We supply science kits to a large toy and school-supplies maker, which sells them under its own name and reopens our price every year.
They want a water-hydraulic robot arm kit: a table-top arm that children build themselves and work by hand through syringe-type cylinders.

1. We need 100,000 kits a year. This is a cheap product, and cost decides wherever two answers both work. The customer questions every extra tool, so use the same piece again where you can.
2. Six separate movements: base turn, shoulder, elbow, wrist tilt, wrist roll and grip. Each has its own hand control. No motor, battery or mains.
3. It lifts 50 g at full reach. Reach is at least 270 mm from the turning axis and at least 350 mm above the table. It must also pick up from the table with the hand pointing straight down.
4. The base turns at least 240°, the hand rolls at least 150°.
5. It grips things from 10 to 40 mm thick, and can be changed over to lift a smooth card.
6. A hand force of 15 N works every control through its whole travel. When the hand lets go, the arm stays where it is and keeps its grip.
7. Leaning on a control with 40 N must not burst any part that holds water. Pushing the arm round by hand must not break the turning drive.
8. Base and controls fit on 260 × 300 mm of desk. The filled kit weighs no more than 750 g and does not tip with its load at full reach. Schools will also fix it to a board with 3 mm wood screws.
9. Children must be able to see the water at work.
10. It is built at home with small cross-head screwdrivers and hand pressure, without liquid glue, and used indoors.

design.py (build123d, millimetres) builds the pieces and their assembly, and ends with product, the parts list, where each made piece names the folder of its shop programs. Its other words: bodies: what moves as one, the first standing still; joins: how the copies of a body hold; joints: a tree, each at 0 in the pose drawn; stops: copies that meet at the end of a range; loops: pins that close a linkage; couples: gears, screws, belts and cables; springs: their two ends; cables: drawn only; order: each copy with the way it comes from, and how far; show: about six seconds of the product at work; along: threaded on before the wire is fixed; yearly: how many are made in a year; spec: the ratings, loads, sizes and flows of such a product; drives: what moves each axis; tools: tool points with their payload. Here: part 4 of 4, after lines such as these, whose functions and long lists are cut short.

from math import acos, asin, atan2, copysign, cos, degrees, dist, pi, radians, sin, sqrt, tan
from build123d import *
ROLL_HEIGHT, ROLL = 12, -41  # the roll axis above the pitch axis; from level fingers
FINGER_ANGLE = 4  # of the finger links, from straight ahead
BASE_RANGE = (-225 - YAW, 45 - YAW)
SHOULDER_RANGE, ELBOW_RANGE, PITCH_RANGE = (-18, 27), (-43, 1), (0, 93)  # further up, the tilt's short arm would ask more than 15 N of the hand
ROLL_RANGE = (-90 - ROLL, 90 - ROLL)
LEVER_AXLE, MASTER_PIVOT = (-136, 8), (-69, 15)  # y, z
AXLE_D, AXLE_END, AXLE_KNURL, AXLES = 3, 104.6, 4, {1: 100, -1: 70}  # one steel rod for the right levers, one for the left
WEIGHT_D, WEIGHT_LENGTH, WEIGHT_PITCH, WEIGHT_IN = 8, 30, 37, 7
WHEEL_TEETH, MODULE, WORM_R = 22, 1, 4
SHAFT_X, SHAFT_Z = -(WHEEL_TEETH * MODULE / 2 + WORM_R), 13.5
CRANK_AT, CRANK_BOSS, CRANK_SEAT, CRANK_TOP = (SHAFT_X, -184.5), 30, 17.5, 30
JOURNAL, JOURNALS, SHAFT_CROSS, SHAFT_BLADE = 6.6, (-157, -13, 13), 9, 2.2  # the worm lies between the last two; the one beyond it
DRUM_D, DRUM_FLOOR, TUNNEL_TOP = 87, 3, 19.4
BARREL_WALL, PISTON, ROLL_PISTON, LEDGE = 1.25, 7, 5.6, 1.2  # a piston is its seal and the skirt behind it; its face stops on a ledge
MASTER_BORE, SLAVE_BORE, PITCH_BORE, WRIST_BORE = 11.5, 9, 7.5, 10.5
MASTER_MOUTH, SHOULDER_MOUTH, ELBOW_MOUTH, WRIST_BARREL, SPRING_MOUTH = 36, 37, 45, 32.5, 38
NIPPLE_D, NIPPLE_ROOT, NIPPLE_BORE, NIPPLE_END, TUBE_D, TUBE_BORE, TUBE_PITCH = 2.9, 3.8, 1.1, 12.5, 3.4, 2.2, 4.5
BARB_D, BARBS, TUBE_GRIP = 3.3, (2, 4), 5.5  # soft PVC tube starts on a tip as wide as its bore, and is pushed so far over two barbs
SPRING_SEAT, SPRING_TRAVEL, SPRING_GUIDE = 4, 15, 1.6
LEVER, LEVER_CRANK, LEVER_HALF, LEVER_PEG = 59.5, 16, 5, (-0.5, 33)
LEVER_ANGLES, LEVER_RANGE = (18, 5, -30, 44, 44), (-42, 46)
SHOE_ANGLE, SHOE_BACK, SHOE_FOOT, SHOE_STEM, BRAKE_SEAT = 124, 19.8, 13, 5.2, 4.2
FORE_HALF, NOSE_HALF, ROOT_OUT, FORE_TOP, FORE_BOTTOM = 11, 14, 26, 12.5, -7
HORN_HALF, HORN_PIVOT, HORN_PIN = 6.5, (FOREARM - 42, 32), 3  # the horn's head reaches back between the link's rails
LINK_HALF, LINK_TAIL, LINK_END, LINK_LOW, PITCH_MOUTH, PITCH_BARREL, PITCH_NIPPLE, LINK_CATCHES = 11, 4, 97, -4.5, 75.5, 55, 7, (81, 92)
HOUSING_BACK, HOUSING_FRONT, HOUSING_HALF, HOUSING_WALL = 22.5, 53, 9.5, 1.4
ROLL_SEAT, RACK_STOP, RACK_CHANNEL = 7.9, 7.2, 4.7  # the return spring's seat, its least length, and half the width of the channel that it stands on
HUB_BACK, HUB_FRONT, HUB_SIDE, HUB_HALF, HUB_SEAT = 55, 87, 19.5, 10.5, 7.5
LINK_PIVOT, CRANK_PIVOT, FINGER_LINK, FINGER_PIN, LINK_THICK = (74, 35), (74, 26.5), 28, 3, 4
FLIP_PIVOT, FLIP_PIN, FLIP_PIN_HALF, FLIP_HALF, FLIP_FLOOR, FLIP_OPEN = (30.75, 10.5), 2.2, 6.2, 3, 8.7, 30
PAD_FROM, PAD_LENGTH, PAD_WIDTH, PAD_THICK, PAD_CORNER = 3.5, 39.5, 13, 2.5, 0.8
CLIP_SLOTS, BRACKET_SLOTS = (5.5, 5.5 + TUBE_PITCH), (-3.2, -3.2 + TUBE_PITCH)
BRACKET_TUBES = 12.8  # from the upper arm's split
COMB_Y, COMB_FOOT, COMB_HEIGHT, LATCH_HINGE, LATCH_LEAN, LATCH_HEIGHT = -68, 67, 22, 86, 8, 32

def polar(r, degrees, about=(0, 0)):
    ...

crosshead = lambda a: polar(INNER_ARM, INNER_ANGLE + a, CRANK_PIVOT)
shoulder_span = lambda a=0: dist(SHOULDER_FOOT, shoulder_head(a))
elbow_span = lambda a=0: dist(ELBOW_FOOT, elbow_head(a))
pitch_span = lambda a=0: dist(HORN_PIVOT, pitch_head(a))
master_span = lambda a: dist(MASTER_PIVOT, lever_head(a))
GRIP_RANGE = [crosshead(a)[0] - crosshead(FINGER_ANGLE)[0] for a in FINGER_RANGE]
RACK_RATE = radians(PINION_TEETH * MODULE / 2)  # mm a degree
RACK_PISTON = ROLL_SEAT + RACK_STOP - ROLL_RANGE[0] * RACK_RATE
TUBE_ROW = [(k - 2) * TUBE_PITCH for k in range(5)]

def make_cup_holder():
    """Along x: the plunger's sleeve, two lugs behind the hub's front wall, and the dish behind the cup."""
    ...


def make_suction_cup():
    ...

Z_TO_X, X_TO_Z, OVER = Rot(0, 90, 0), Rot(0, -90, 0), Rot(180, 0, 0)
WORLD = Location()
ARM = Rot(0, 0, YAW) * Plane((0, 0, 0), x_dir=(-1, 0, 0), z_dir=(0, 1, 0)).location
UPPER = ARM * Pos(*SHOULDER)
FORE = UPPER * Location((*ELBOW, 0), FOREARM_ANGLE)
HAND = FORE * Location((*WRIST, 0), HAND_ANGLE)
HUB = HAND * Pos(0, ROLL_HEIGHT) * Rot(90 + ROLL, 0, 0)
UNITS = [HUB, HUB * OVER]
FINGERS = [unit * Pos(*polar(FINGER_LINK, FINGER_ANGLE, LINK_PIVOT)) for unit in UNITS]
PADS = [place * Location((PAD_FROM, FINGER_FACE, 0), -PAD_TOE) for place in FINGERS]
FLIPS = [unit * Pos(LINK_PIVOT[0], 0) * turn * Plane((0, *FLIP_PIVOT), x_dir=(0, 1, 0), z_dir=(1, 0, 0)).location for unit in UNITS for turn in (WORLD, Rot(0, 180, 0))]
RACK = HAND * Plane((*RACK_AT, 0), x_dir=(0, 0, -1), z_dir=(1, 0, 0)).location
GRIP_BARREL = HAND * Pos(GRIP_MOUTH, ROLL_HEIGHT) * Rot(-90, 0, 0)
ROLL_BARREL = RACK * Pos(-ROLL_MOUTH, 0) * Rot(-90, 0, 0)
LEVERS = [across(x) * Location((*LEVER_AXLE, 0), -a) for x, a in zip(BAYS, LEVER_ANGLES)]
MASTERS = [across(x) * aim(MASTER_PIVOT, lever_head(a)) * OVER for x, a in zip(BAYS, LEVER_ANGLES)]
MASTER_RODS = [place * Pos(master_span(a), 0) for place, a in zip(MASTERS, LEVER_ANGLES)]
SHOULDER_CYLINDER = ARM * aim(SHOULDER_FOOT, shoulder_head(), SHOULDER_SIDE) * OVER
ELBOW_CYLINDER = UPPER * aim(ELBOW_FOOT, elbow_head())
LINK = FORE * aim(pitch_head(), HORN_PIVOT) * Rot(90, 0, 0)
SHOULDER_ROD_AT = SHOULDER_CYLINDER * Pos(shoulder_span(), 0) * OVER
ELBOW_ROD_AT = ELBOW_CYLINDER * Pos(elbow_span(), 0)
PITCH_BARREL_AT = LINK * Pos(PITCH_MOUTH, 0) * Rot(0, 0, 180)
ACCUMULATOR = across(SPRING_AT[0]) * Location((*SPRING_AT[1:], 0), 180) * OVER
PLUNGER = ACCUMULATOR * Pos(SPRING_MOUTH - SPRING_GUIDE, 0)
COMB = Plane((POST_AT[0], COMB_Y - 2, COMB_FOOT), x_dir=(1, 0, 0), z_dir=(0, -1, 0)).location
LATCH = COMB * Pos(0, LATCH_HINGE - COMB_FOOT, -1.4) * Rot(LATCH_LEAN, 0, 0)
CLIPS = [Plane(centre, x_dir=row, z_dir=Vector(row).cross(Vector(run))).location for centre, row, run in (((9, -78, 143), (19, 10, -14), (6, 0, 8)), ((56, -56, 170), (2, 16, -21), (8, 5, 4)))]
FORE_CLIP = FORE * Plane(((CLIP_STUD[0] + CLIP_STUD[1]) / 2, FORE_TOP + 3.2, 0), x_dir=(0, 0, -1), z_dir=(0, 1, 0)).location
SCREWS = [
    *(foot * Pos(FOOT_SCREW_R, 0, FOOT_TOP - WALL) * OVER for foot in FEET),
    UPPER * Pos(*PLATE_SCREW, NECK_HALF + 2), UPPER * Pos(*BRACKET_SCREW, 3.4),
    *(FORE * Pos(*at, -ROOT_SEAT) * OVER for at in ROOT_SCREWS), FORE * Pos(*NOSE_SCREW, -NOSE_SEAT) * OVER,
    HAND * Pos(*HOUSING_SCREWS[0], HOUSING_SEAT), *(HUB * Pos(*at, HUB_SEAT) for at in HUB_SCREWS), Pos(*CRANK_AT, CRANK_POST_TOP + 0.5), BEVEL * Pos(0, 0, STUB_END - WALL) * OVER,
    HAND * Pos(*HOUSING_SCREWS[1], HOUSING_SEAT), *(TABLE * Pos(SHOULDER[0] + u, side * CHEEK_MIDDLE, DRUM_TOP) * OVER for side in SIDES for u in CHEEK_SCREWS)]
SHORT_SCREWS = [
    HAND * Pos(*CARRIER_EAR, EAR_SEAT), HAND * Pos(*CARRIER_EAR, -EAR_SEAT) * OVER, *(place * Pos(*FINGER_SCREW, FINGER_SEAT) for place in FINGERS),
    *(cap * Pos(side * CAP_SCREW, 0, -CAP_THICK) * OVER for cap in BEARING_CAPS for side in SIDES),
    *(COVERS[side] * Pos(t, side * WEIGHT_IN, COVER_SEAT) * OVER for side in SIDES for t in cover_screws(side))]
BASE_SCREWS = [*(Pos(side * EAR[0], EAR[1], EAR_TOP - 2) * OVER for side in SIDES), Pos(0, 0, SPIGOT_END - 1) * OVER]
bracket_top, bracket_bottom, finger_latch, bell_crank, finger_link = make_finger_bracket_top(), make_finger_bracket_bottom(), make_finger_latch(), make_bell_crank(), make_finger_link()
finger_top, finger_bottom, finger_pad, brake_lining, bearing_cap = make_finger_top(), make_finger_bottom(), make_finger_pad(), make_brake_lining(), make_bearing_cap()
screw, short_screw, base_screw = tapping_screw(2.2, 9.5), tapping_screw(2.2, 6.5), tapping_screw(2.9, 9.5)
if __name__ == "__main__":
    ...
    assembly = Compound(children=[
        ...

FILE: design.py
        HUB * Rot(90, 0, 0) * make_cup_holder(),  # Cup holder-1
        HUB * Z_TO_X * make_suction_cup(),  # Suction cup-1
        *[unit * bracket_top for unit in UNITS],  # Top bracket
        *[unit * bracket_bottom for unit in UNITS],  # Bottom bracket
        *[place * finger_latch for place in FLIPS],  # Bracket latch
        *[unit * Location((*CRANK_PIVOT, 0), FINGER_ANGLE) * bell_crank for unit in UNITS],  # Bell crank
        *[unit * Location((*LINK_PIVOT, 0), FINGER_ANGLE) * finger_link for unit in UNITS],  # Parallel link
        *[place * finger_top for place in FINGERS],  # Top finger half
        *[place * finger_bottom for place in FINGERS],  # Bottom finger half
        *[place * Pos(PAD_LENGTH / 2, 0) * Rot(90, 0, 0) * finger_pad for place in PADS],  # Finger pad
        *[place * screw for place in SCREWS],  # Screw
        *[place * short_screw for place in SHORT_SCREWS],  # Short screw
        *[place * base_screw for place in BASE_SCREWS],  # Base screw
    ])


# ---------------------------------------------------------------- the product
def at(place, x=0, y=0, z=0):
    return [round(v, 3) for v in (place * Pos(x, y, z)).position]


def way(place, x=0, y=0, z=0):
    return [round(v, 6) for v in (place * Pos(x, y, z)).position - place.position]


def copies(name, *numbers):
    return [f"{name}-{k}" for k in numbers]


def put(names, place=None, direction=(0, 0, 1), travel=30):
    names = [names] if isinstance(names, str) else names
    return {"put": names, "from": way(place, *direction), "travel": travel} if place else {"put": names}


def hinge(name, on, moves, place, centre=(0, 0), axis=(0, 0, 1), **more):
    return {"name": name, "type": "hinge", "on": on, "moves": moves, "at": at(place, *centre), "axis": way(place, *axis), **more}


def slide(name, on, moves, place, **more):
    return {"name": name, "type": "slide", "on": on, "moves": moves, "at": at(place), "axis": way(place, 1), **more}


def stroke(span, ends):
    return sorted(span(end) - span() for end in ends)


def cylinder_steps(name, place, rod, seal, barrel_copy, collar_copy, aside=(0, 0, -20)):
    """Seal onto the piston, barrel over both, the collar onto the rod from the side and down over the barbs."""
    return {"group": name, "steps": [put(rod), put(seal, place, LEFT, 10), put(barrel_copy, place, LEFT, 50), {"put": [collar_copy], "path": [way(place, 6), way(place, *aside)]}]}


def worked(seconds, move):
    reach, levers = dist(LEVER_AXLE, MASTER_PIVOT), {}
    for k, filled_at in zip(FIVE, FILLED_AT):
        volumes = [pushed(move[axis]) * (bore / MASTER_BORE) ** 2 for axis, (lever, bore, pushed) in CIRCUITS.items() if lever == k and axis in move]
        if volumes:
            span = master_span(filled_at) - sum(volumes)
            angle = acos((MASTER_PIVOT[0] - LEVER_AXLE[0]) / reach) + acos((reach ** 2 + LEVER_CRANK ** 2 - span ** 2) / (2 * reach * LEVER_CRANK))
            levers[f"lever {k}"] = round(90 - degrees(angle) - LEVER_ANGLES[k - 1], 1)
    return {"move": {**move, **levers}, "seconds": seconds}


LEFT, RIGHT, UP, DOWN, NEAR, FAR = (-1, 0, 0), (1, 0, 0), (0, 1, 0), (0, -1, 0), (0, 0, -1), (0, 0, 1)
DARK, WHITE, ORANGE, BLUE, BLACK = "#48484c plastic", "#f2f2f0 plastic", "#f4501a plastic", "#1478c8 clear plastic", "#1c1c1e plastic"
RATED_BAR, PEAK_BAR, FULL_BAR = 3, 4.5, 12  # 15, 20 and 40 N on a handle, of which brake and seal take 7
RATED_SUCTION, PEAK_SUCTION = 0.8, 0.95  # bar: all that draws a piston back
CIRCUITS = {  # each axis with its lever, its bore, and how far its piston goes out
    "gripper": (1, WRIST_BORE, lambda mm: mm), "accumulator": (1, SLAVE_BORE, lambda mm: mm), "wrist roll": (2, WRIST_BORE, lambda a: -RACK_RATE * a),
    "wrist pitch": (3, PITCH_BORE, lambda a: pitch_span() - pitch_span(a)), "elbow": (4, SLAVE_BORE, lambda a: elbow_span(a) - elbow_span()),
    "shoulder": (5, SLAVE_BORE, lambda a: shoulder_span(a) - shoulder_span())}
FILLED_AT = (*LEVER_ANGLES[:4], 6)
LATCHED = ("Top", "Bottom", "Bottom", "Top")  # the half of the hub that each latch clicks into
HAND_RAISED = {"wrist pitch": 60}  # a hanging hand reaches the console before the elbow is right down
POM, NBR, FIVE, FOUR, TWO = "acetal (POM)", "rubber NBR", range(1, 6), range(1, 5), (1, 2)
MADE = {
    "Console": ("console", "ABS", DARK), "Right weight cover": ("weight_cover_right", "ABS", DARK), "Left weight cover": ("weight_cover_left", "ABS", DARK),
    "Front pad": ("front_pad", "foam", "black foam"), "Drum": ("drum", "ABS", DARK), "Outrigger": ("foot", "ABS", DARK),
    "Crank": ("crank", "ABS", DARK), "Crank grip": ("crank_grip", "ABS", ORANGE), "Bevel gear": ("bevel_gear", POM, ORANGE),
    "Rubber foot": ("rubber_foot", "rubber", "black rubber"), "Bearing cap": ("bearing_cap", POM, BLACK),
    "Worm shaft": ("worm_shaft", "PA6", BLACK), "Worm wheel": ("worm_wheel", POM, ORANGE), "Turntable": ("turntable", "ABS", WHITE),
    "Tube post": ("tube_post", "ABS", DARK), "Tube comb": ("tube_comb", "ABS", DARK), "Tube latch": ("tube_latch", "ABS", ORANGE), "Tube clip": ("tube_clip", "ABS", ORANGE),
    "Right lever half": ("lever_right", "ABS", WHITE), "Left lever half": ("lever_left", "ABS", WHITE), "Handle half": ("handle_half", "ABS", ORANGE),
    "Brake shoe": ("brake_shoe", POM, BLACK), "Brake lining": ("brake_lining", "rubber", "black rubber"), "Brake spring": ("brake_spring", "spring steel", "steel"),
    "Master barrel": ("master_barrel", "PC", BLUE), "Master collar": ("master_collar", "ABS", WHITE), "Master piston rod": ("master_rod", "ABS", ORANGE),
    "Accumulator barrel": ("accumulator_barrel", "PC", BLUE), "Accumulator cap": ("accumulator_knob", "ABS", ORANGE),
    "Accumulator piston": ("accumulator_plunger", "ABS", ORANGE), "Accumulator spring": ("accumulator_spring", "stainless steel 304", "steel"),
    "Right cheek": ("cheek_right", "ABS", DARK), "Left cheek": ("cheek_left", "ABS", DARK), "Shoulder pin": ("shoulder_pin", POM, ORANGE), "Shoulder cap": ("shoulder_cap", POM, ORANGE),
    "Shoulder barrel": ("shoulder_barrel", "PC", BLUE), "Shoulder piston rod": ("shoulder_rod", "ABS", ORANGE),
    "Left upper arm shell": ("upper_arm_left", "ABS", WHITE), "Right upper arm shell": ("upper_arm_right", "ABS", WHITE), "Fork plate": ("fork_plate", "ABS", WHITE),
    "Tube bracket": ("tube_bracket", "ABS", DARK), "Elbow pin": ("elbow_pin", POM, ORANGE), "Elbow cap": ("elbow_cap", POM, ORANGE),
    "Elbow barrel": ("elbow_barrel", "PC", BLUE), "Elbow piston rod": ("elbow_rod", "ABS", ORANGE), "Slave collar": ("slave_collar", "ABS", WHITE),
    "Right forearm shell": ("forearm_right", "ABS", WHITE), "Left forearm shell": ("forearm_left", "ABS", WHITE), "Wrist horn": ("wrist_horn", "ABS", DARK),
    "Forearm clip": ("forearm_clip", "ABS", ORANGE), "Pitch link": ("pitch_link", "ABS", WHITE), "Barrel clamp": ("barrel_clamp", "PC", BLUE),
    "Pitch barrel": ("pitch_barrel", "PC", BLUE), "Pitch piston rod": ("pitch_rod", "ABS", ORANGE),
    "Right carrier": ("carrier_right", "ABS", DARK), "Left carrier": ("carrier_left", "ABS", DARK), "Wrist pin": ("wrist_pin", POM, ORANGE), "Wrist cap": ("wrist_cap", POM, ORANGE),
    "Wrist cover": ("wrist_cover", "ABS", WHITE), "Right wrist housing": ("wrist_housing_right", "PC", BLUE), "Left wrist housing": ("wrist_housing_left", "PC", BLUE),
    "Wrist barrel": ("wrist_barrel", "PC", BLUE), "Roll rack": ("roll_rack", POM, ORANGE), "Roll pinion": ("roll_pinion", "PA6", WHITE), "Roll spring": ("roll_spring", "spring steel", "steel"),
    "Top gripper hub": ("gripper_hub_top", "PC", BLUE), "Bottom gripper hub": ("gripper_hub_bottom", "PC", BLUE), "Gripper piston rod": ("gripper_rod", POM, WHITE),
    "Cup holder": ("cup_holder", "ABS", ORANGE), "Suction cup": ("suction_cup", "silicone", "#d83418 rubber"),
    "Top bracket": ("finger_bracket_top", "ABS", WHITE), "Bottom bracket": ("finger_bracket_bottom", "ABS", WHITE), "Bracket latch": ("finger_latch", "ABS", WHITE),
    "Bell crank": ("bell_crank", "ABS", DARK), "Parallel link": ("finger_link", "ABS", ORANGE),
    "Top finger half": ("finger_top", "ABS", WHITE), "Bottom finger half": ("finger_bottom", "ABS", WHITE), "Finger pad": ("finger_pad", "foam", "black foam"),
    **{f"{name} seal": (f"{name.lower()}_seal", NBR, "black rubber") for name in ("Master", "Slave", "Pitch", "Wrist")}, "Plunger seal": ("plunger_seal", NBR, "#f2f2f0 rubber"),
}
BOUGHT = {
    "Weight": f"ISO2338 {WEIGHT_D}x{WEIGHT_LENGTH}", "Washer": "ISO7089 M3",
    "Screw": "TAPPING 2.2x9.5", "Short screw": "TAPPING 2.2x6.5", "Base screw": "TAPPING 2.9x9.5",
}

def guide(body, place, x=0, y=0, z=0, run=UP):
    """A point of a tube where a nipple or a slot gives it its direction."""
    return [body, at(place, x, y, z), way(place, *run)]


def tube(*stops):
    """A water tube, pushed onto a nipple at each end; where it hangs free, it heads from the stop before to the stop after."""
    pushed_on = lambda stop, depth: [stop[0], [round(p + depth * v, 3) for p, v in zip(*stop[1:])], stop[2]]
    heading = lambda k: [round(v, 3) for v in (Vector(stops[k + 1][1]) - Vector(stops[k][1])).normalized() + (Vector(stops[k][1]) - Vector(stops[k - 1][1])).normalized()]
    run = [stop if stop[2:] else [*stop, heading(k)] for k, stop in enumerate(stops)]
    return {"d": TUBE_D, "finish": "#48a8e0 clear plastic", "through": [pushed_on(run[0], -TUBE_GRIP), *run, pushed_on(run[-1], TUBE_GRIP)]}


def harness(k):
    """Up through comb, latch and both clips."""
    x = TUBE_ROW[k]
    return [guide("frame", COMB, x), guide("frame", COMB, x, COMB_HEIGHT), guide("frame", LATCH, x, LATCH_HEIGHT - 2, 1.4), guide("frame", CLIPS[0], x), guide("upper arm", CLIPS[1], x)]


def master_port(k):
    return guide(f"master {k}", MASTERS[k - 1], 0, NIPPLE_END)


def along_forearm(slot, side):
    under_guide = FORE_TOP + 1.9
    return [*(guide("forearm", FORE_CLIP, slot, y, run=DOWN) for y in (5, -5)), guide("forearm", FORE, 64, under_guide, side * 3.4, RIGHT), guide("forearm", FORE, 76, under_guide, side * 4.4, (1, 0, side * 0.3))]


def over_bracket(x, rise):
    return [["upper arm", at(UPPER, -37 - rise, 119 + rise, -14)], ["upper arm", at(UPPER, -15 + rise / 2, 121 + rise, 12)], *(guide("upper arm", UPPER, x, y, BRACKET_TUBES, DOWN) for y in (100, 85))]


# No electrics. Five closed water circuits, at 3 bar in use: lever 1, by way of the accumulator, to gripper and suction cup;
# lever 2 to wrist roll; lever 3 to wrist pitch; lever 4 to elbow; lever 5 to shoulder.
TUBES = [
    tube(master_port(1), ["frame", [-69, -66, 44]], guide("frame", ACCUMULATOR, 0, 0, NIPPLE_END, NEAR)),
    tube(guide("frame", ACCUMULATOR, 0, NIPPLE_END), *harness(0), *along_forearm(CLIP_SLOTS[1], -1), ["forearm", at(FORE, 92, 17, -18)], ["wrist", at(HAND, -3, 0, -40)],
         guide("wrist", GRIP_BARREL, 3 - WRIST_BARREL, NIPPLE_END, run=DOWN)),
    tube(master_port(2), ["frame", [-40, -63, 44]], ["frame", [-15, -63.5, 52]], *harness(1), *along_forearm(CLIP_SLOTS[0], 1), ["forearm", at(FORE, 92, 17, 18)], ["wrist", at(HAND, -3, 14, 42)],
         guide("wrist", ROLL_BARREL, 3 - WRIST_BARREL, NIPPLE_END, run=DOWN)),
    tube(master_port(3), *harness(2), ["upper arm", at(ARM, -83, 192, -24)], ["forearm", at(ARM, -56, 222, -2)], guide("pitch link", PITCH_BARREL_AT, -PITCH_BARREL - PITCH_NIPPLE, run=RIGHT)),
    tube(master_port(4), ["frame", [38, -68, 43]], *harness(3), *over_bracket(BRACKET_SLOTS[1], 4), *(["upper arm", at(UPPER, *p)] for p in ((3, 78.6, 12.6), (12.9, 68.4, 9.8), (20, 54.2, 1.4))),
         guide("elbow barrel", ELBOW_CYLINDER, 0, NIPPLE_END, run=DOWN)),
    tube(master_port(5), ["frame", [70, -63, 44]], ["frame", [26, -62, 50]], *harness(4), *over_bracket(BRACKET_SLOTS[0], 0), ["upper arm", at(ARM, 4, 123, 32)], ["turret", at(ARM, 44, 104, 35)],
         guide("shoulder barrel", SHOULDER_CYLINDER, 0, NIPPLE_END, run=DOWN)),
]

product = {
    "name": "Water-hydraulic robot arm kit",
    "yearly": 100000,
    "pieces": {**{name: {"folder": folder, "material": material, "finish": finish} for name, (folder, material, finish) in MADE.items()},
               **{name: {"bought": size} for name, size in BOUGHT.items()},
               "Large washer": {"bought": "large or penny washer ISO7093 M4, 12 x 1, zinc steel", "material": "mild steel", "finish": "zinc steel", "grams": 0.77},
               **{f"{name} axle": {"bought": f"toy axle {AXLE_D} x {AXLES[side]}, one end knurled", "material": "mild steel S235", "finish": "zinc steel", "grams": round(0.00785 * pi * AXLE_D ** 2 / 4 * AXLES[side], 1)}
                  for name, side in (("Right", 1), ("Left", -1))}},
    "bodies": {
        "frame": ["Console-1"],
        "crank": ["Crank-1", "Crank grip-1"],
        "shaft": ["Worm shaft-1", "Bevel gear-1", "Screw-14"],
        # the wheel clicks round on the turntable's spigot when the base is forced
        "turret": ["Turntable-1", "Worm wheel-1", "Large washer-1", "Base screw-3", "Right cheek-1", "Left cheek-1", "Shoulder pin-1", "Shoulder cap-1", *copies("Screw", 16, 17, 18, 19)],
        "upper arm": ["Left upper arm shell-1", "Right upper arm shell-1", "Fork plate-1", "Tube bracket-1", "Elbow pin-1", "Elbow cap-1", "Tube clip-2", *copies("Screw", 3, 4)],
        "shoulder barrel": ["Shoulder barrel-1", "Slave collar-1"], "shoulder rod": ["Shoulder piston rod-1", "Slave seal-1"],
        "forearm": ["Right forearm shell-1", "Left forearm shell-1", "Wrist horn-1", "Forearm clip-1", *copies("Screw", 5, 6, 7)],
        "elbow barrel": ["Elbow barrel-1", "Slave collar-2"], "elbow rod": ["Elbow piston rod-1", "Slave seal-2"],
        "wrist": ["Right carrier-1", "Left carrier-1", "Wrist pin-1", "Wrist cap-1", "Wrist cover-1", "Right wrist housing-1", "Left wrist housing-1", *copies("Wrist barrel", *TWO), *copies("Screw", 8, 15), *copies("Short screw", *TWO)],
        "pitch link": ["Pitch link-1", "Barrel clamp-1", "Pitch barrel-1"], "pitch rod": ["Pitch piston rod-1", "Pitch seal-1"],
        "rack": ["Roll rack-1", "Wrist seal-2"],
        "hand": ["Top gripper hub-1", "Bottom gripper hub-1", "Roll pinion-1", "Cup holder-1", "Suction cup-1", *copies("Top bracket", *TWO), *copies("Bottom bracket", *TWO), *copies("Screw", 9, 10, 11, 12)],
        **{f"latch {k}": [f"Bracket latch-{k}"] for k in FOUR},
        "gripper rod": ["Gripper piston rod-1", "Wrist seal-1", "Plunger seal-1"],
        **{f"bell crank {k}": [f"Bell crank-{k}"] for k in TWO}, **{f"link {k}": [f"Parallel link-{k}"] for k in TWO},
        **{f"finger {k}": [f"Top finger half-{k}", f"Bottom finger half-{k}", f"Finger pad-{k}", f"Short screw-{k + 2}"] for k in TWO},
        **{f"lever {k}": [f"Right lever half-{k}", f"Left lever half-{k}", f"Brake shoe-{k}", f"Brake lining-{k}", f"Brake spring-{k}", *copies("Handle half", 2 * k - 1, 2 * k)] for k in FIVE},
        **{f"master {k}": [f"Master barrel-{k}", f"Master collar-{k}"] for k in FIVE},
        **{f"master rod {k}": [f"Master piston rod-{k}", f"Master seal-{k}"] for k in FIVE},
        "accumulator piston": ["Accumulator piston-1", "Slave seal-3"],
    },
    "joins": [
        *([a + "-1", b + "-1", "press"] for a, b in (
            ("Crank grip", "Crank"), ("Tube post", "Console"), ("Tube comb", "Tube post"),
            ("Right axle", "Console"), ("Left axle", "Console"),
            ("Shoulder cap", "Shoulder pin"), ("Elbow cap", "Elbow pin"), ("Wrist cap", "Wrist pin"), ("Right upper arm shell", "Left upper arm shell"), ("Fork plate", "Right upper arm shell"),
            ("Right forearm shell", "Left forearm shell"), ("Forearm clip", "Right forearm shell"), ("Left carrier", "Right carrier"), ("Suction cup", "Cup holder"))),
        # the tube latch clicks round on its pins, and worm shaft, trunnions and rod pin turn in their snaps
        *([a + "-1", b + "-1", "snap"] for a, b in (
            ("Tube latch", "Tube comb"), ("Worm shaft", "Console"), ("Accumulator barrel", "Console"),
            ("Accumulator cap", "Accumulator barrel"), ("Shoulder barrel", "Turntable"), ("Slave collar", "Shoulder barrel"), ("Barrel clamp", "Pitch link"), ("Pitch piston rod", "Wrist horn"))),
        ["Slave collar-2", "Elbow barrel-1", "snap"],
        ["Worm wheel-1", "Turntable-1", "press"],  # its fingers are sprung onto the flutes
        *([seal, rod + "-1", "snap"] for seal, rod in (
            ("Slave seal-1", "Shoulder piston rod"), ("Slave seal-2", "Elbow piston rod"), ("Slave seal-3", "Accumulator piston"), ("Pitch seal-1", "Pitch piston rod"),
            ("Wrist seal-1", "Gripper piston rod"), ("Wrist seal-2", "Roll rack"), ("Plunger seal-1", "Gripper piston rod"))),
        ["Front pad-1", "Right weight cover-1", "glue"], ["Front pad-2", "Right weight cover-1", "glue"], ["Front pad-3", "Left weight cover-1", "glue"],
        *([f"Rubber foot-{k}", f"Outrigger-{k}", "glue"] for k in TWO), *([f"Rubber foot-{k}", "Console-1", "glue"] for k in (3, 4)),
        *(join for k in FIVE for join in (
            [f"Right lever half-{k}", f"Left lever half-{k}", "press"], [*copies("Handle half", 2 * k - 1, 2 * k), "press"], [f"Master collar-{k}", f"Master barrel-{k}", "snap"],
            [f"Master barrel-{k}", "Console-1", "snap"], [f"Master seal-{k}", f"Master piston rod-{k}", "snap"], [f"Brake lining-{k}", f"Brake shoe-{k}", "press"])),
        *(join for k in TWO for join in (
            [f"Top bracket-{k}", f"Bottom bracket-{k}", "press"], [f"Top finger half-{k}", f"Bottom finger half-{k}", "press"], [f"Finger pad-{k}", f"Top finger half-{k}", "glue"],
            [f"Bracket latch-{2 * k - 1}", f"Top bracket-{k}", "snap"], [f"Bracket latch-{2 * k}", f"Bottom bracket-{k}", "snap"])),
        *([f"Bracket latch-{k}", f"{half} gripper hub-1", "snap"] for k, half in zip(FOUR, LATCHED)),
    ],
    # what holds shoulder, elbow, pitch and roll is the water behind the seal named, against the brake of its lever
    "joints": [
        hinge("base", "frame", "turret", WORLD, (0, 0, TUNNEL_TOP + 3), range=BASE_RANGE),
        hinge("worm", "frame", "shaft", WORLD, (SHAFT_X, JOURNALS[1], SHAFT_Z), UP),
        hinge("crank", "frame", "crank", WORLD, (*CRANK_AT, CRANK_SEAT + 2), range=[-WHEEL_TEETH * end for end in BASE_RANGE[::-1]]),
        hinge("shoulder", "turret", "upper arm", UPPER, range=SHOULDER_RANGE, holds_by=["Slave seal-1", "Shoulder barrel-1"]),
        hinge("shoulder trunnion", "turret", "shoulder barrel", SHOULDER_CYLINDER),
        slide("shoulder piston", "shoulder barrel", "shoulder rod", SHOULDER_CYLINDER, range=stroke(shoulder_span, SHOULDER_RANGE)),
        hinge("elbow", "upper arm", "forearm", FORE, range=ELBOW_RANGE, after=HAND_RAISED, holds_by=["Slave seal-2", "Elbow barrel-1"]),
        hinge("elbow trunnion", "upper arm", "elbow barrel", ELBOW_CYLINDER),
        slide("elbow piston", "elbow barrel", "elbow rod", ELBOW_CYLINDER, range=stroke(elbow_span, ELBOW_RANGE), after=HAND_RAISED),
        hinge("wrist pitch", "forearm", "wrist", HAND, range=PITCH_RANGE, holds_by=["Pitch seal-1", "Pitch barrel-1"]),
        hinge("pitch rod pin", "forearm", "pitch rod", FORE, HORN_PIVOT),
        slide("pitch piston", "pitch rod", "pitch link", PITCH_BARREL_AT, range=stroke(pitch_span, PITCH_RANGE)),
        hinge("wrist roll", "wrist", "hand", HUB, (HOUSING_FRONT - 1, 0), RIGHT, range=ROLL_RANGE, holds_by=["Wrist seal-2", "Wrist barrel-2"]),
        slide("roll piston", "wrist", "rack", RACK),
        slide("gripper", "hand", "gripper rod", HUB * Pos(HUB_BACK, 0), range=GRIP_RANGE),
        *(joint for k, unit, place in zip(TWO, UNITS, FINGERS) for joint in (
            hinge(f"bell crank {k}", "hand", f"bell crank {k}", unit, CRANK_PIVOT), hinge(f"link {k}", "hand", f"link {k}", unit, LINK_PIVOT),
            hinge(f"finger {k}", f"bell crank {k}", f"finger {k}", place, (0, CRANK_PIVOT[1] - LINK_PIVOT[1])))),
        *(hinge(f"latch {k}", "hand", f"latch {k}", place, axis=NEAR, range=[0, FLIP_OPEN], holds_by=[f"Bracket latch-{k}", f"{half} gripper hub-1"]) for k, place, half in zip(FOUR, FLIPS, LATCHED)),
        *(joint for k, a, place, master in zip(FIVE, LEVER_ANGLES, LEVERS, MASTERS) for joint in (
            hinge(f"lever {k}", "frame", f"lever {k}", place, axis=NEAR, range=[end - a for end in LEVER_RANGE], holds_by=[f"Brake lining-{k}", "Console-1"]),
            hinge(f"master trunnion {k}", "frame", f"master {k}", master), slide(f"master piston {k}", f"master {k}", f"master rod {k}", master))),
        slide("accumulator", "frame", "accumulator piston", PLUNGER, range=[-SPRING_TRAVEL, 0]),
    ],
    "stops": [{"joint": f"lever {k}", "at": LEVER_RANGE[0] - a, "between": [f"Right lever half-{k}", "Console-1"]} for k, a in zip(FIVE, LEVER_ANGLES)],
    "loops": [
        {"between": ["shoulder rod", "upper arm"], "at": at(SHOULDER_ROD_AT), "axis": way(ARM, *FAR)},
        {"between": ["elbow rod", "forearm"], "at": at(ELBOW_ROD_AT), "axis": way(ARM, *FAR)},
        {"between": ["pitch link", "wrist"], "at": at(LINK), "axis": way(ARM, *FAR)},
        *(loop for k, unit, place in zip(TWO, UNITS, FINGERS) for loop in (
            {"between": ["gripper rod", f"bell crank {k}"], "type": "slot", "at": at(unit, *crosshead(FINGER_ANGLE)), "axis": way(unit, *FAR), "along": way(unit, *UP)},
            {"between": [f"link {k}", f"finger {k}"], "at": at(place), "axis": way(unit, *FAR)})),
        *({"between": [f"master rod {k}", f"lever {k}"], "at": at(rod), "axis": RIGHT} for k, rod in zip(FIVE, MASTER_RODS)),
    ],
    "couples": [
        {"follows": "worm", "drive": "crank", "ratio": -1, "between": ["Bevel gear-1", "Crank-1"]},
        {"follows": "base", "drive": "worm", "ratio": 1 / WHEEL_TEETH, "between": ["Worm wheel-1", "Worm shaft-1"]},
        {"follows": "roll piston", "drive": "wrist roll", "ratio": -RACK_RATE, "between": ["Roll rack-1", "Roll pinion-1"]},
    ],
    "springs": [{"copy": "Accumulator spring-1", "from": ["frame", at(ACCUMULATOR, SPRING_SEAT)], "to": ["accumulator piston", at(PLUNGER, -PISTON)]},
                {"copy": "Roll spring-1", "from": ["wrist", at(RACK, -ROLL_SEAT)], "to": ["rack", at(RACK, -RACK_PISTON)]}],
    # Bore times pressure. Shoulder, elbow and pitch lift by pressure; the jaws close by suction, and the wrist rolls back by suction and its spring. The base has no drive but its crank.
    # The speed is that of a hand on a lever, and each brake sits on that lever, not at the joint
    "drives": [
        {"joint": joint, "by": [barrel_copy, rod], "rated": round(rated / 10 * pi * bore ** 2 / 4), "peak": round(peak / 10 * pi * bore ** 2 / 4), "speed": 20, "brake": True}
        for joint, barrel_copy, rod, bore, rated, peak in (
            ("shoulder piston", "Shoulder barrel-1", "Shoulder piston rod-1", SLAVE_BORE, RATED_BAR, PEAK_BAR),
            ("elbow piston", "Elbow barrel-1", "Elbow piston rod-1", SLAVE_BORE, RATED_BAR, PEAK_BAR),
            ("pitch piston", "Pitch barrel-1", "Pitch piston rod-1", PITCH_BORE, RATED_BAR, PEAK_BAR),
            ("roll piston", "Wrist barrel-2", "Roll rack-1", WRIST_BORE, RATED_SUCTION, PEAK_SUCTION),
            ("gripper", "Wrist barrel-1", "Gripper piston rod-1", WRIST_BORE, RATED_SUCTION, PEAK_SUCTION))],
    "tools": [{"on": "Finger pad-1", "at": at(PADS[0], PAD_LENGTH - 4, -PAD_THICK), "payload_kg": 0.05}],
    "cables": TUBES,
    # Each cylinder is oiled, given its tube and pumped free of air under water while it is loose, nipple up, and is built in full;
    # the tubes are pressed into their slots after the latch is on, and before the clips; filling and laying have no step
    "order": [
        put("Console-1"),
        put(copies("Weight", 1, 2, 3), WORLD, NEAR), put(["Right weight cover-1", "Left weight cover-1"], WORLD, NEAR),
        put(copies("Short screw", *range(9, 14)), WORLD, NEAR), put(copies("Front pad", 1, 2, 3), WORLD, NEAR),

        {"group": "drum", "steps": [
            put("Drum-1"), put(copies("Outrigger", *TWO), WORLD, NEAR), put(copies("Screw", *TWO), WORLD, NEAR),
            {"group": "turntable", "steps": [put("Turntable-1"), put(["Right cheek-1", "Left cheek-1"], WORLD, FAR), put(copies("Screw", 16, 17, 18, 19), WORLD, NEAR)]},
            put("@turntable", WORLD, FAR, 55), *(put(name, WORLD, NEAR) for name in ("Worm wheel-1", "Large washer-1", "Base screw-3"))]},
        {"put": ["@drum"], "path": [[0, 0, -7], [0, 60, 0]]}, put(copies("Base screw", *TWO), WORLD, NEAR), put(copies("Rubber foot", 1, 2, 3, 4), WORLD, NEAR),
        {"group": "worm", "steps": [put("Worm shaft-1"), *(put(name, WORLD, DOWN) for name in ("Bevel gear-1", "Screw-14"))]},
        put("@worm", WORLD, NEAR), put(copies("Bearing cap", *TWO), WORLD, NEAR), put(copies("Short screw", 5, 6, 7, 8), WORLD, NEAR),
        put("Crank-1", WORLD, FAR), put("Washer-1", WORLD, FAR), put("Screw-13", WORLD, FAR), put("Crank grip-1", WORLD, FAR),
        *(step for k, place, master in zip(FIVE, LEVERS, MASTERS) for step in (
            {"group": f"lever unit {k}", "steps": [
                put(f"Right lever half-{k}"),
                {"group": f"brake {k}", "steps": [put(f"Brake shoe-{k}"), put(f"Brake lining-{k}", place, polar(1, SHOE_ANGLE), 10)]}, put(f"@brake {k}", place, NEAR), put(f"Brake spring-{k}", place, NEAR),
                cylinder_steps(f"master cylinder {k}", master, f"Master piston rod-{k}", f"Master seal-{k}", f"Master barrel-{k}", f"Master collar-{k}", (0, 20, 0)), put(f"@master cylinder {k}", place, NEAR),
                put(f"Left lever half-{k}", place, NEAR)]},
            {"put": [f"@lever unit {k}"], "path": [[0, 0, -20], [0, 4.4, -8], [0, -40 * min(sin(radians(LEVER_ANGLES[k - 1])), 0), -45]]}, put(f"Handle half-{2 * k - 1}", place, RIGHT, 10), put(f"Handle half-{2 * k}", place, LEFT, 10))),
        put("Right axle-1", WORLD, RIGHT, AXLES[1] + 5), put("Left axle-1", WORLD, LEFT, AXLES[-1] + 5),
        {"group": "accumulator", "steps": [
            put("Accumulator barrel-1"), put("Accumulator spring-1", ACCUMULATOR, RIGHT, 40),
            {"group": "accumulator piston", "steps": [put("Accumulator piston-1"), put("Slave seal-3", ACCUMULATOR, LEFT, 10)]},
            put("@accumulator piston", ACCUMULATOR, RIGHT), put("Accumulator cap-1", ACCUMULATOR, RIGHT)]},
        put("@accumulator", WORLD, FAR), put("Tube post-1", WORLD, FAR), put("Tube comb-1", WORLD, FAR),
        {"group": "arm", "steps": [
            put("Left upper arm shell-1"), put("Right upper arm shell-1", ARM, FAR), put("Tube bracket-1", ARM, FAR), put("Screw-4", ARM, FAR),
            {"group": "forearm", "steps": [
                put("Right forearm shell-1"), put("Wrist horn-1", ARM, NEAR),
                cylinder_steps("elbow cylinder", ELBOW_CYLINDER, "Elbow piston rod-1", "Slave seal-2", "Elbow barrel-1", "Slave collar-2"), put("@elbow cylinder", ARM, NEAR),
                put("Left forearm shell-1", ARM, NEAR), put(copies("Screw", 5, 6, 7), ARM, NEAR)]},
            put("@forearm", ARM, FAR, 40), put("Forearm clip-1", FORE, UP), put("Elbow pin-1", ARM, NEAR, 50), put("Elbow cap-1", ARM, FAR), put("Fork plate-1", ARM, FAR), put("Screw-3", ARM, FAR),
            cylinder_steps("shoulder cylinder", SHOULDER_CYLINDER, "Shoulder piston rod-1", "Slave seal-1", "Shoulder barrel-1", "Slave collar-1"), put("@shoulder cylinder", ARM, FAR)]},
        put("@arm", WORLD, FAR, 60), put("Shoulder pin-1", ARM, NEAR, 40), put("Shoulder cap-1", ARM, FAR),
        {"group": "wrist", "steps": [
            put("Gripper piston rod-1"), put("Wrist seal-1", HUB, LEFT, 10), put("Plunger seal-1", HUB, RIGHT, 10), put("Roll pinion-1", HUB, NEAR), put("Wrist barrel-1", HUB, LEFT, 40),
            put("Cup holder-1", HUB, RIGHT), put("Bottom gripper hub-1", HUB, NEAR), put("Top gripper hub-1", HUB, FAR), put(copies("Screw", 9, 10, 11, 12), HUB, FAR), put("Suction cup-1", HUB, RIGHT),
            {"group": "rack", "steps": [put("Roll rack-1"), put("Wrist seal-2", RACK, LEFT, 10), put("Roll spring-1", RACK, RIGHT, 45)]}, put("@rack", HAND, UP),
            put("Left wrist housing-1", ARM, NEAR, 40), put("Wrist barrel-2", ARM, FAR), put("Right wrist housing-1", ARM, FAR, 50), put(copies("Screw", 8, 15), ARM, FAR)]},
        {"group": "pitch cylinder", "steps": [
            put("Pitch piston rod-1"), put("Pitch seal-1", LINK, RIGHT, 10), put("Pitch barrel-1", LINK, RIGHT, 60), put("Pitch link-1", LINK, NEAR), put("Barrel clamp-1", LINK, FAR)]},
        put("@pitch cylinder", LINK, FAR), put("Left carrier-1", ARM, NEAR), put("Wrist pin-1", ARM, NEAR, 40), put("@wrist", ARM, FAR, 50), put("Right carrier-1", ARM, FAR), put("Wrist cap-1", ARM, FAR),
        put("Wrist cover-1", HAND, UP), put("Short screw-1", ARM, FAR), put("Short screw-2", ARM, NEAR),
        *(step for k, unit in zip(TWO, UNITS) for step in (
            {"group": f"finger unit {k}", "steps": [
                put(f"Top bracket-{k}"), put([f"Bell crank-{k}", f"Parallel link-{k}"], unit, NEAR), put(f"Bottom bracket-{k}", unit, NEAR),
                put(f"Top finger half-{k}", unit, FAR), put(f"Bottom finger half-{k}", unit, NEAR), put(f"Short screw-{k + 2}", unit, FAR), put(f"Finger pad-{k}", unit, DOWN, 10)]},
            put(f"@finger unit {k}", unit, UP), put(f"Bracket latch-{2 * k - 1}", unit, FAR, 10), put(f"Bracket latch-{2 * k}", unit, NEAR, 10))),
        put("Tube latch-1", LATCH, FAR, 15), put(copies("Tube clip", *TWO), WORLD, DOWN),
    ],
    "show": [
        worked(1, {"gripper": 6.5, "wrist roll": -ROLL, "wrist pitch": 12, "elbow": -4, "shoulder": 12}),
        worked(1.2, {"elbow": -22, "shoulder": -8, "wrist pitch": 35}),
        worked(0.6, {"gripper": -3, "accumulator": -10}),
        worked(1.3, {"elbow": -3, "shoulder": 20, "wrist pitch": 85}),
        worked(2, {"crank": 140 * WHEEL_TEETH, "wrist roll": 120}),
        worked(1.2, {"elbow": -22, "shoulder": -8, "wrist pitch": 40}),
        worked(0.6, {"gripper": 6.5, "accumulator": 0}),
    ],
    "spec": {
        "grams": 660,
        "loads": [*({"in": f"{name} barrel-1", "bar": FULL_BAR} for name in ("Master", "Accumulator", "Shoulder", "Elbow", "Pitch", "Wrist")), {"in": "Cup holder-1", "bar": 0.6}],
        # through the accumulator, and from a nipple into the room before its piston
        "flows": [{"of": "water", "bar": PEAK_BAR, "in": inlet, "out": outlet, "bore": 1} for inlet, outlet in (
            (at(ACCUMULATOR, 0, 0, NIPPLE_END - 1), at(ACCUMULATOR, 0, NIPPLE_END - 1)),
            (at(MASTERS[0], 0, NIPPLE_END - 1), at(MASTERS[0], 4)), (at(SHOULDER_CYLINDER, 0, NIPPLE_END - 1), at(SHOULDER_CYLINDER, 4)))],
    },
}
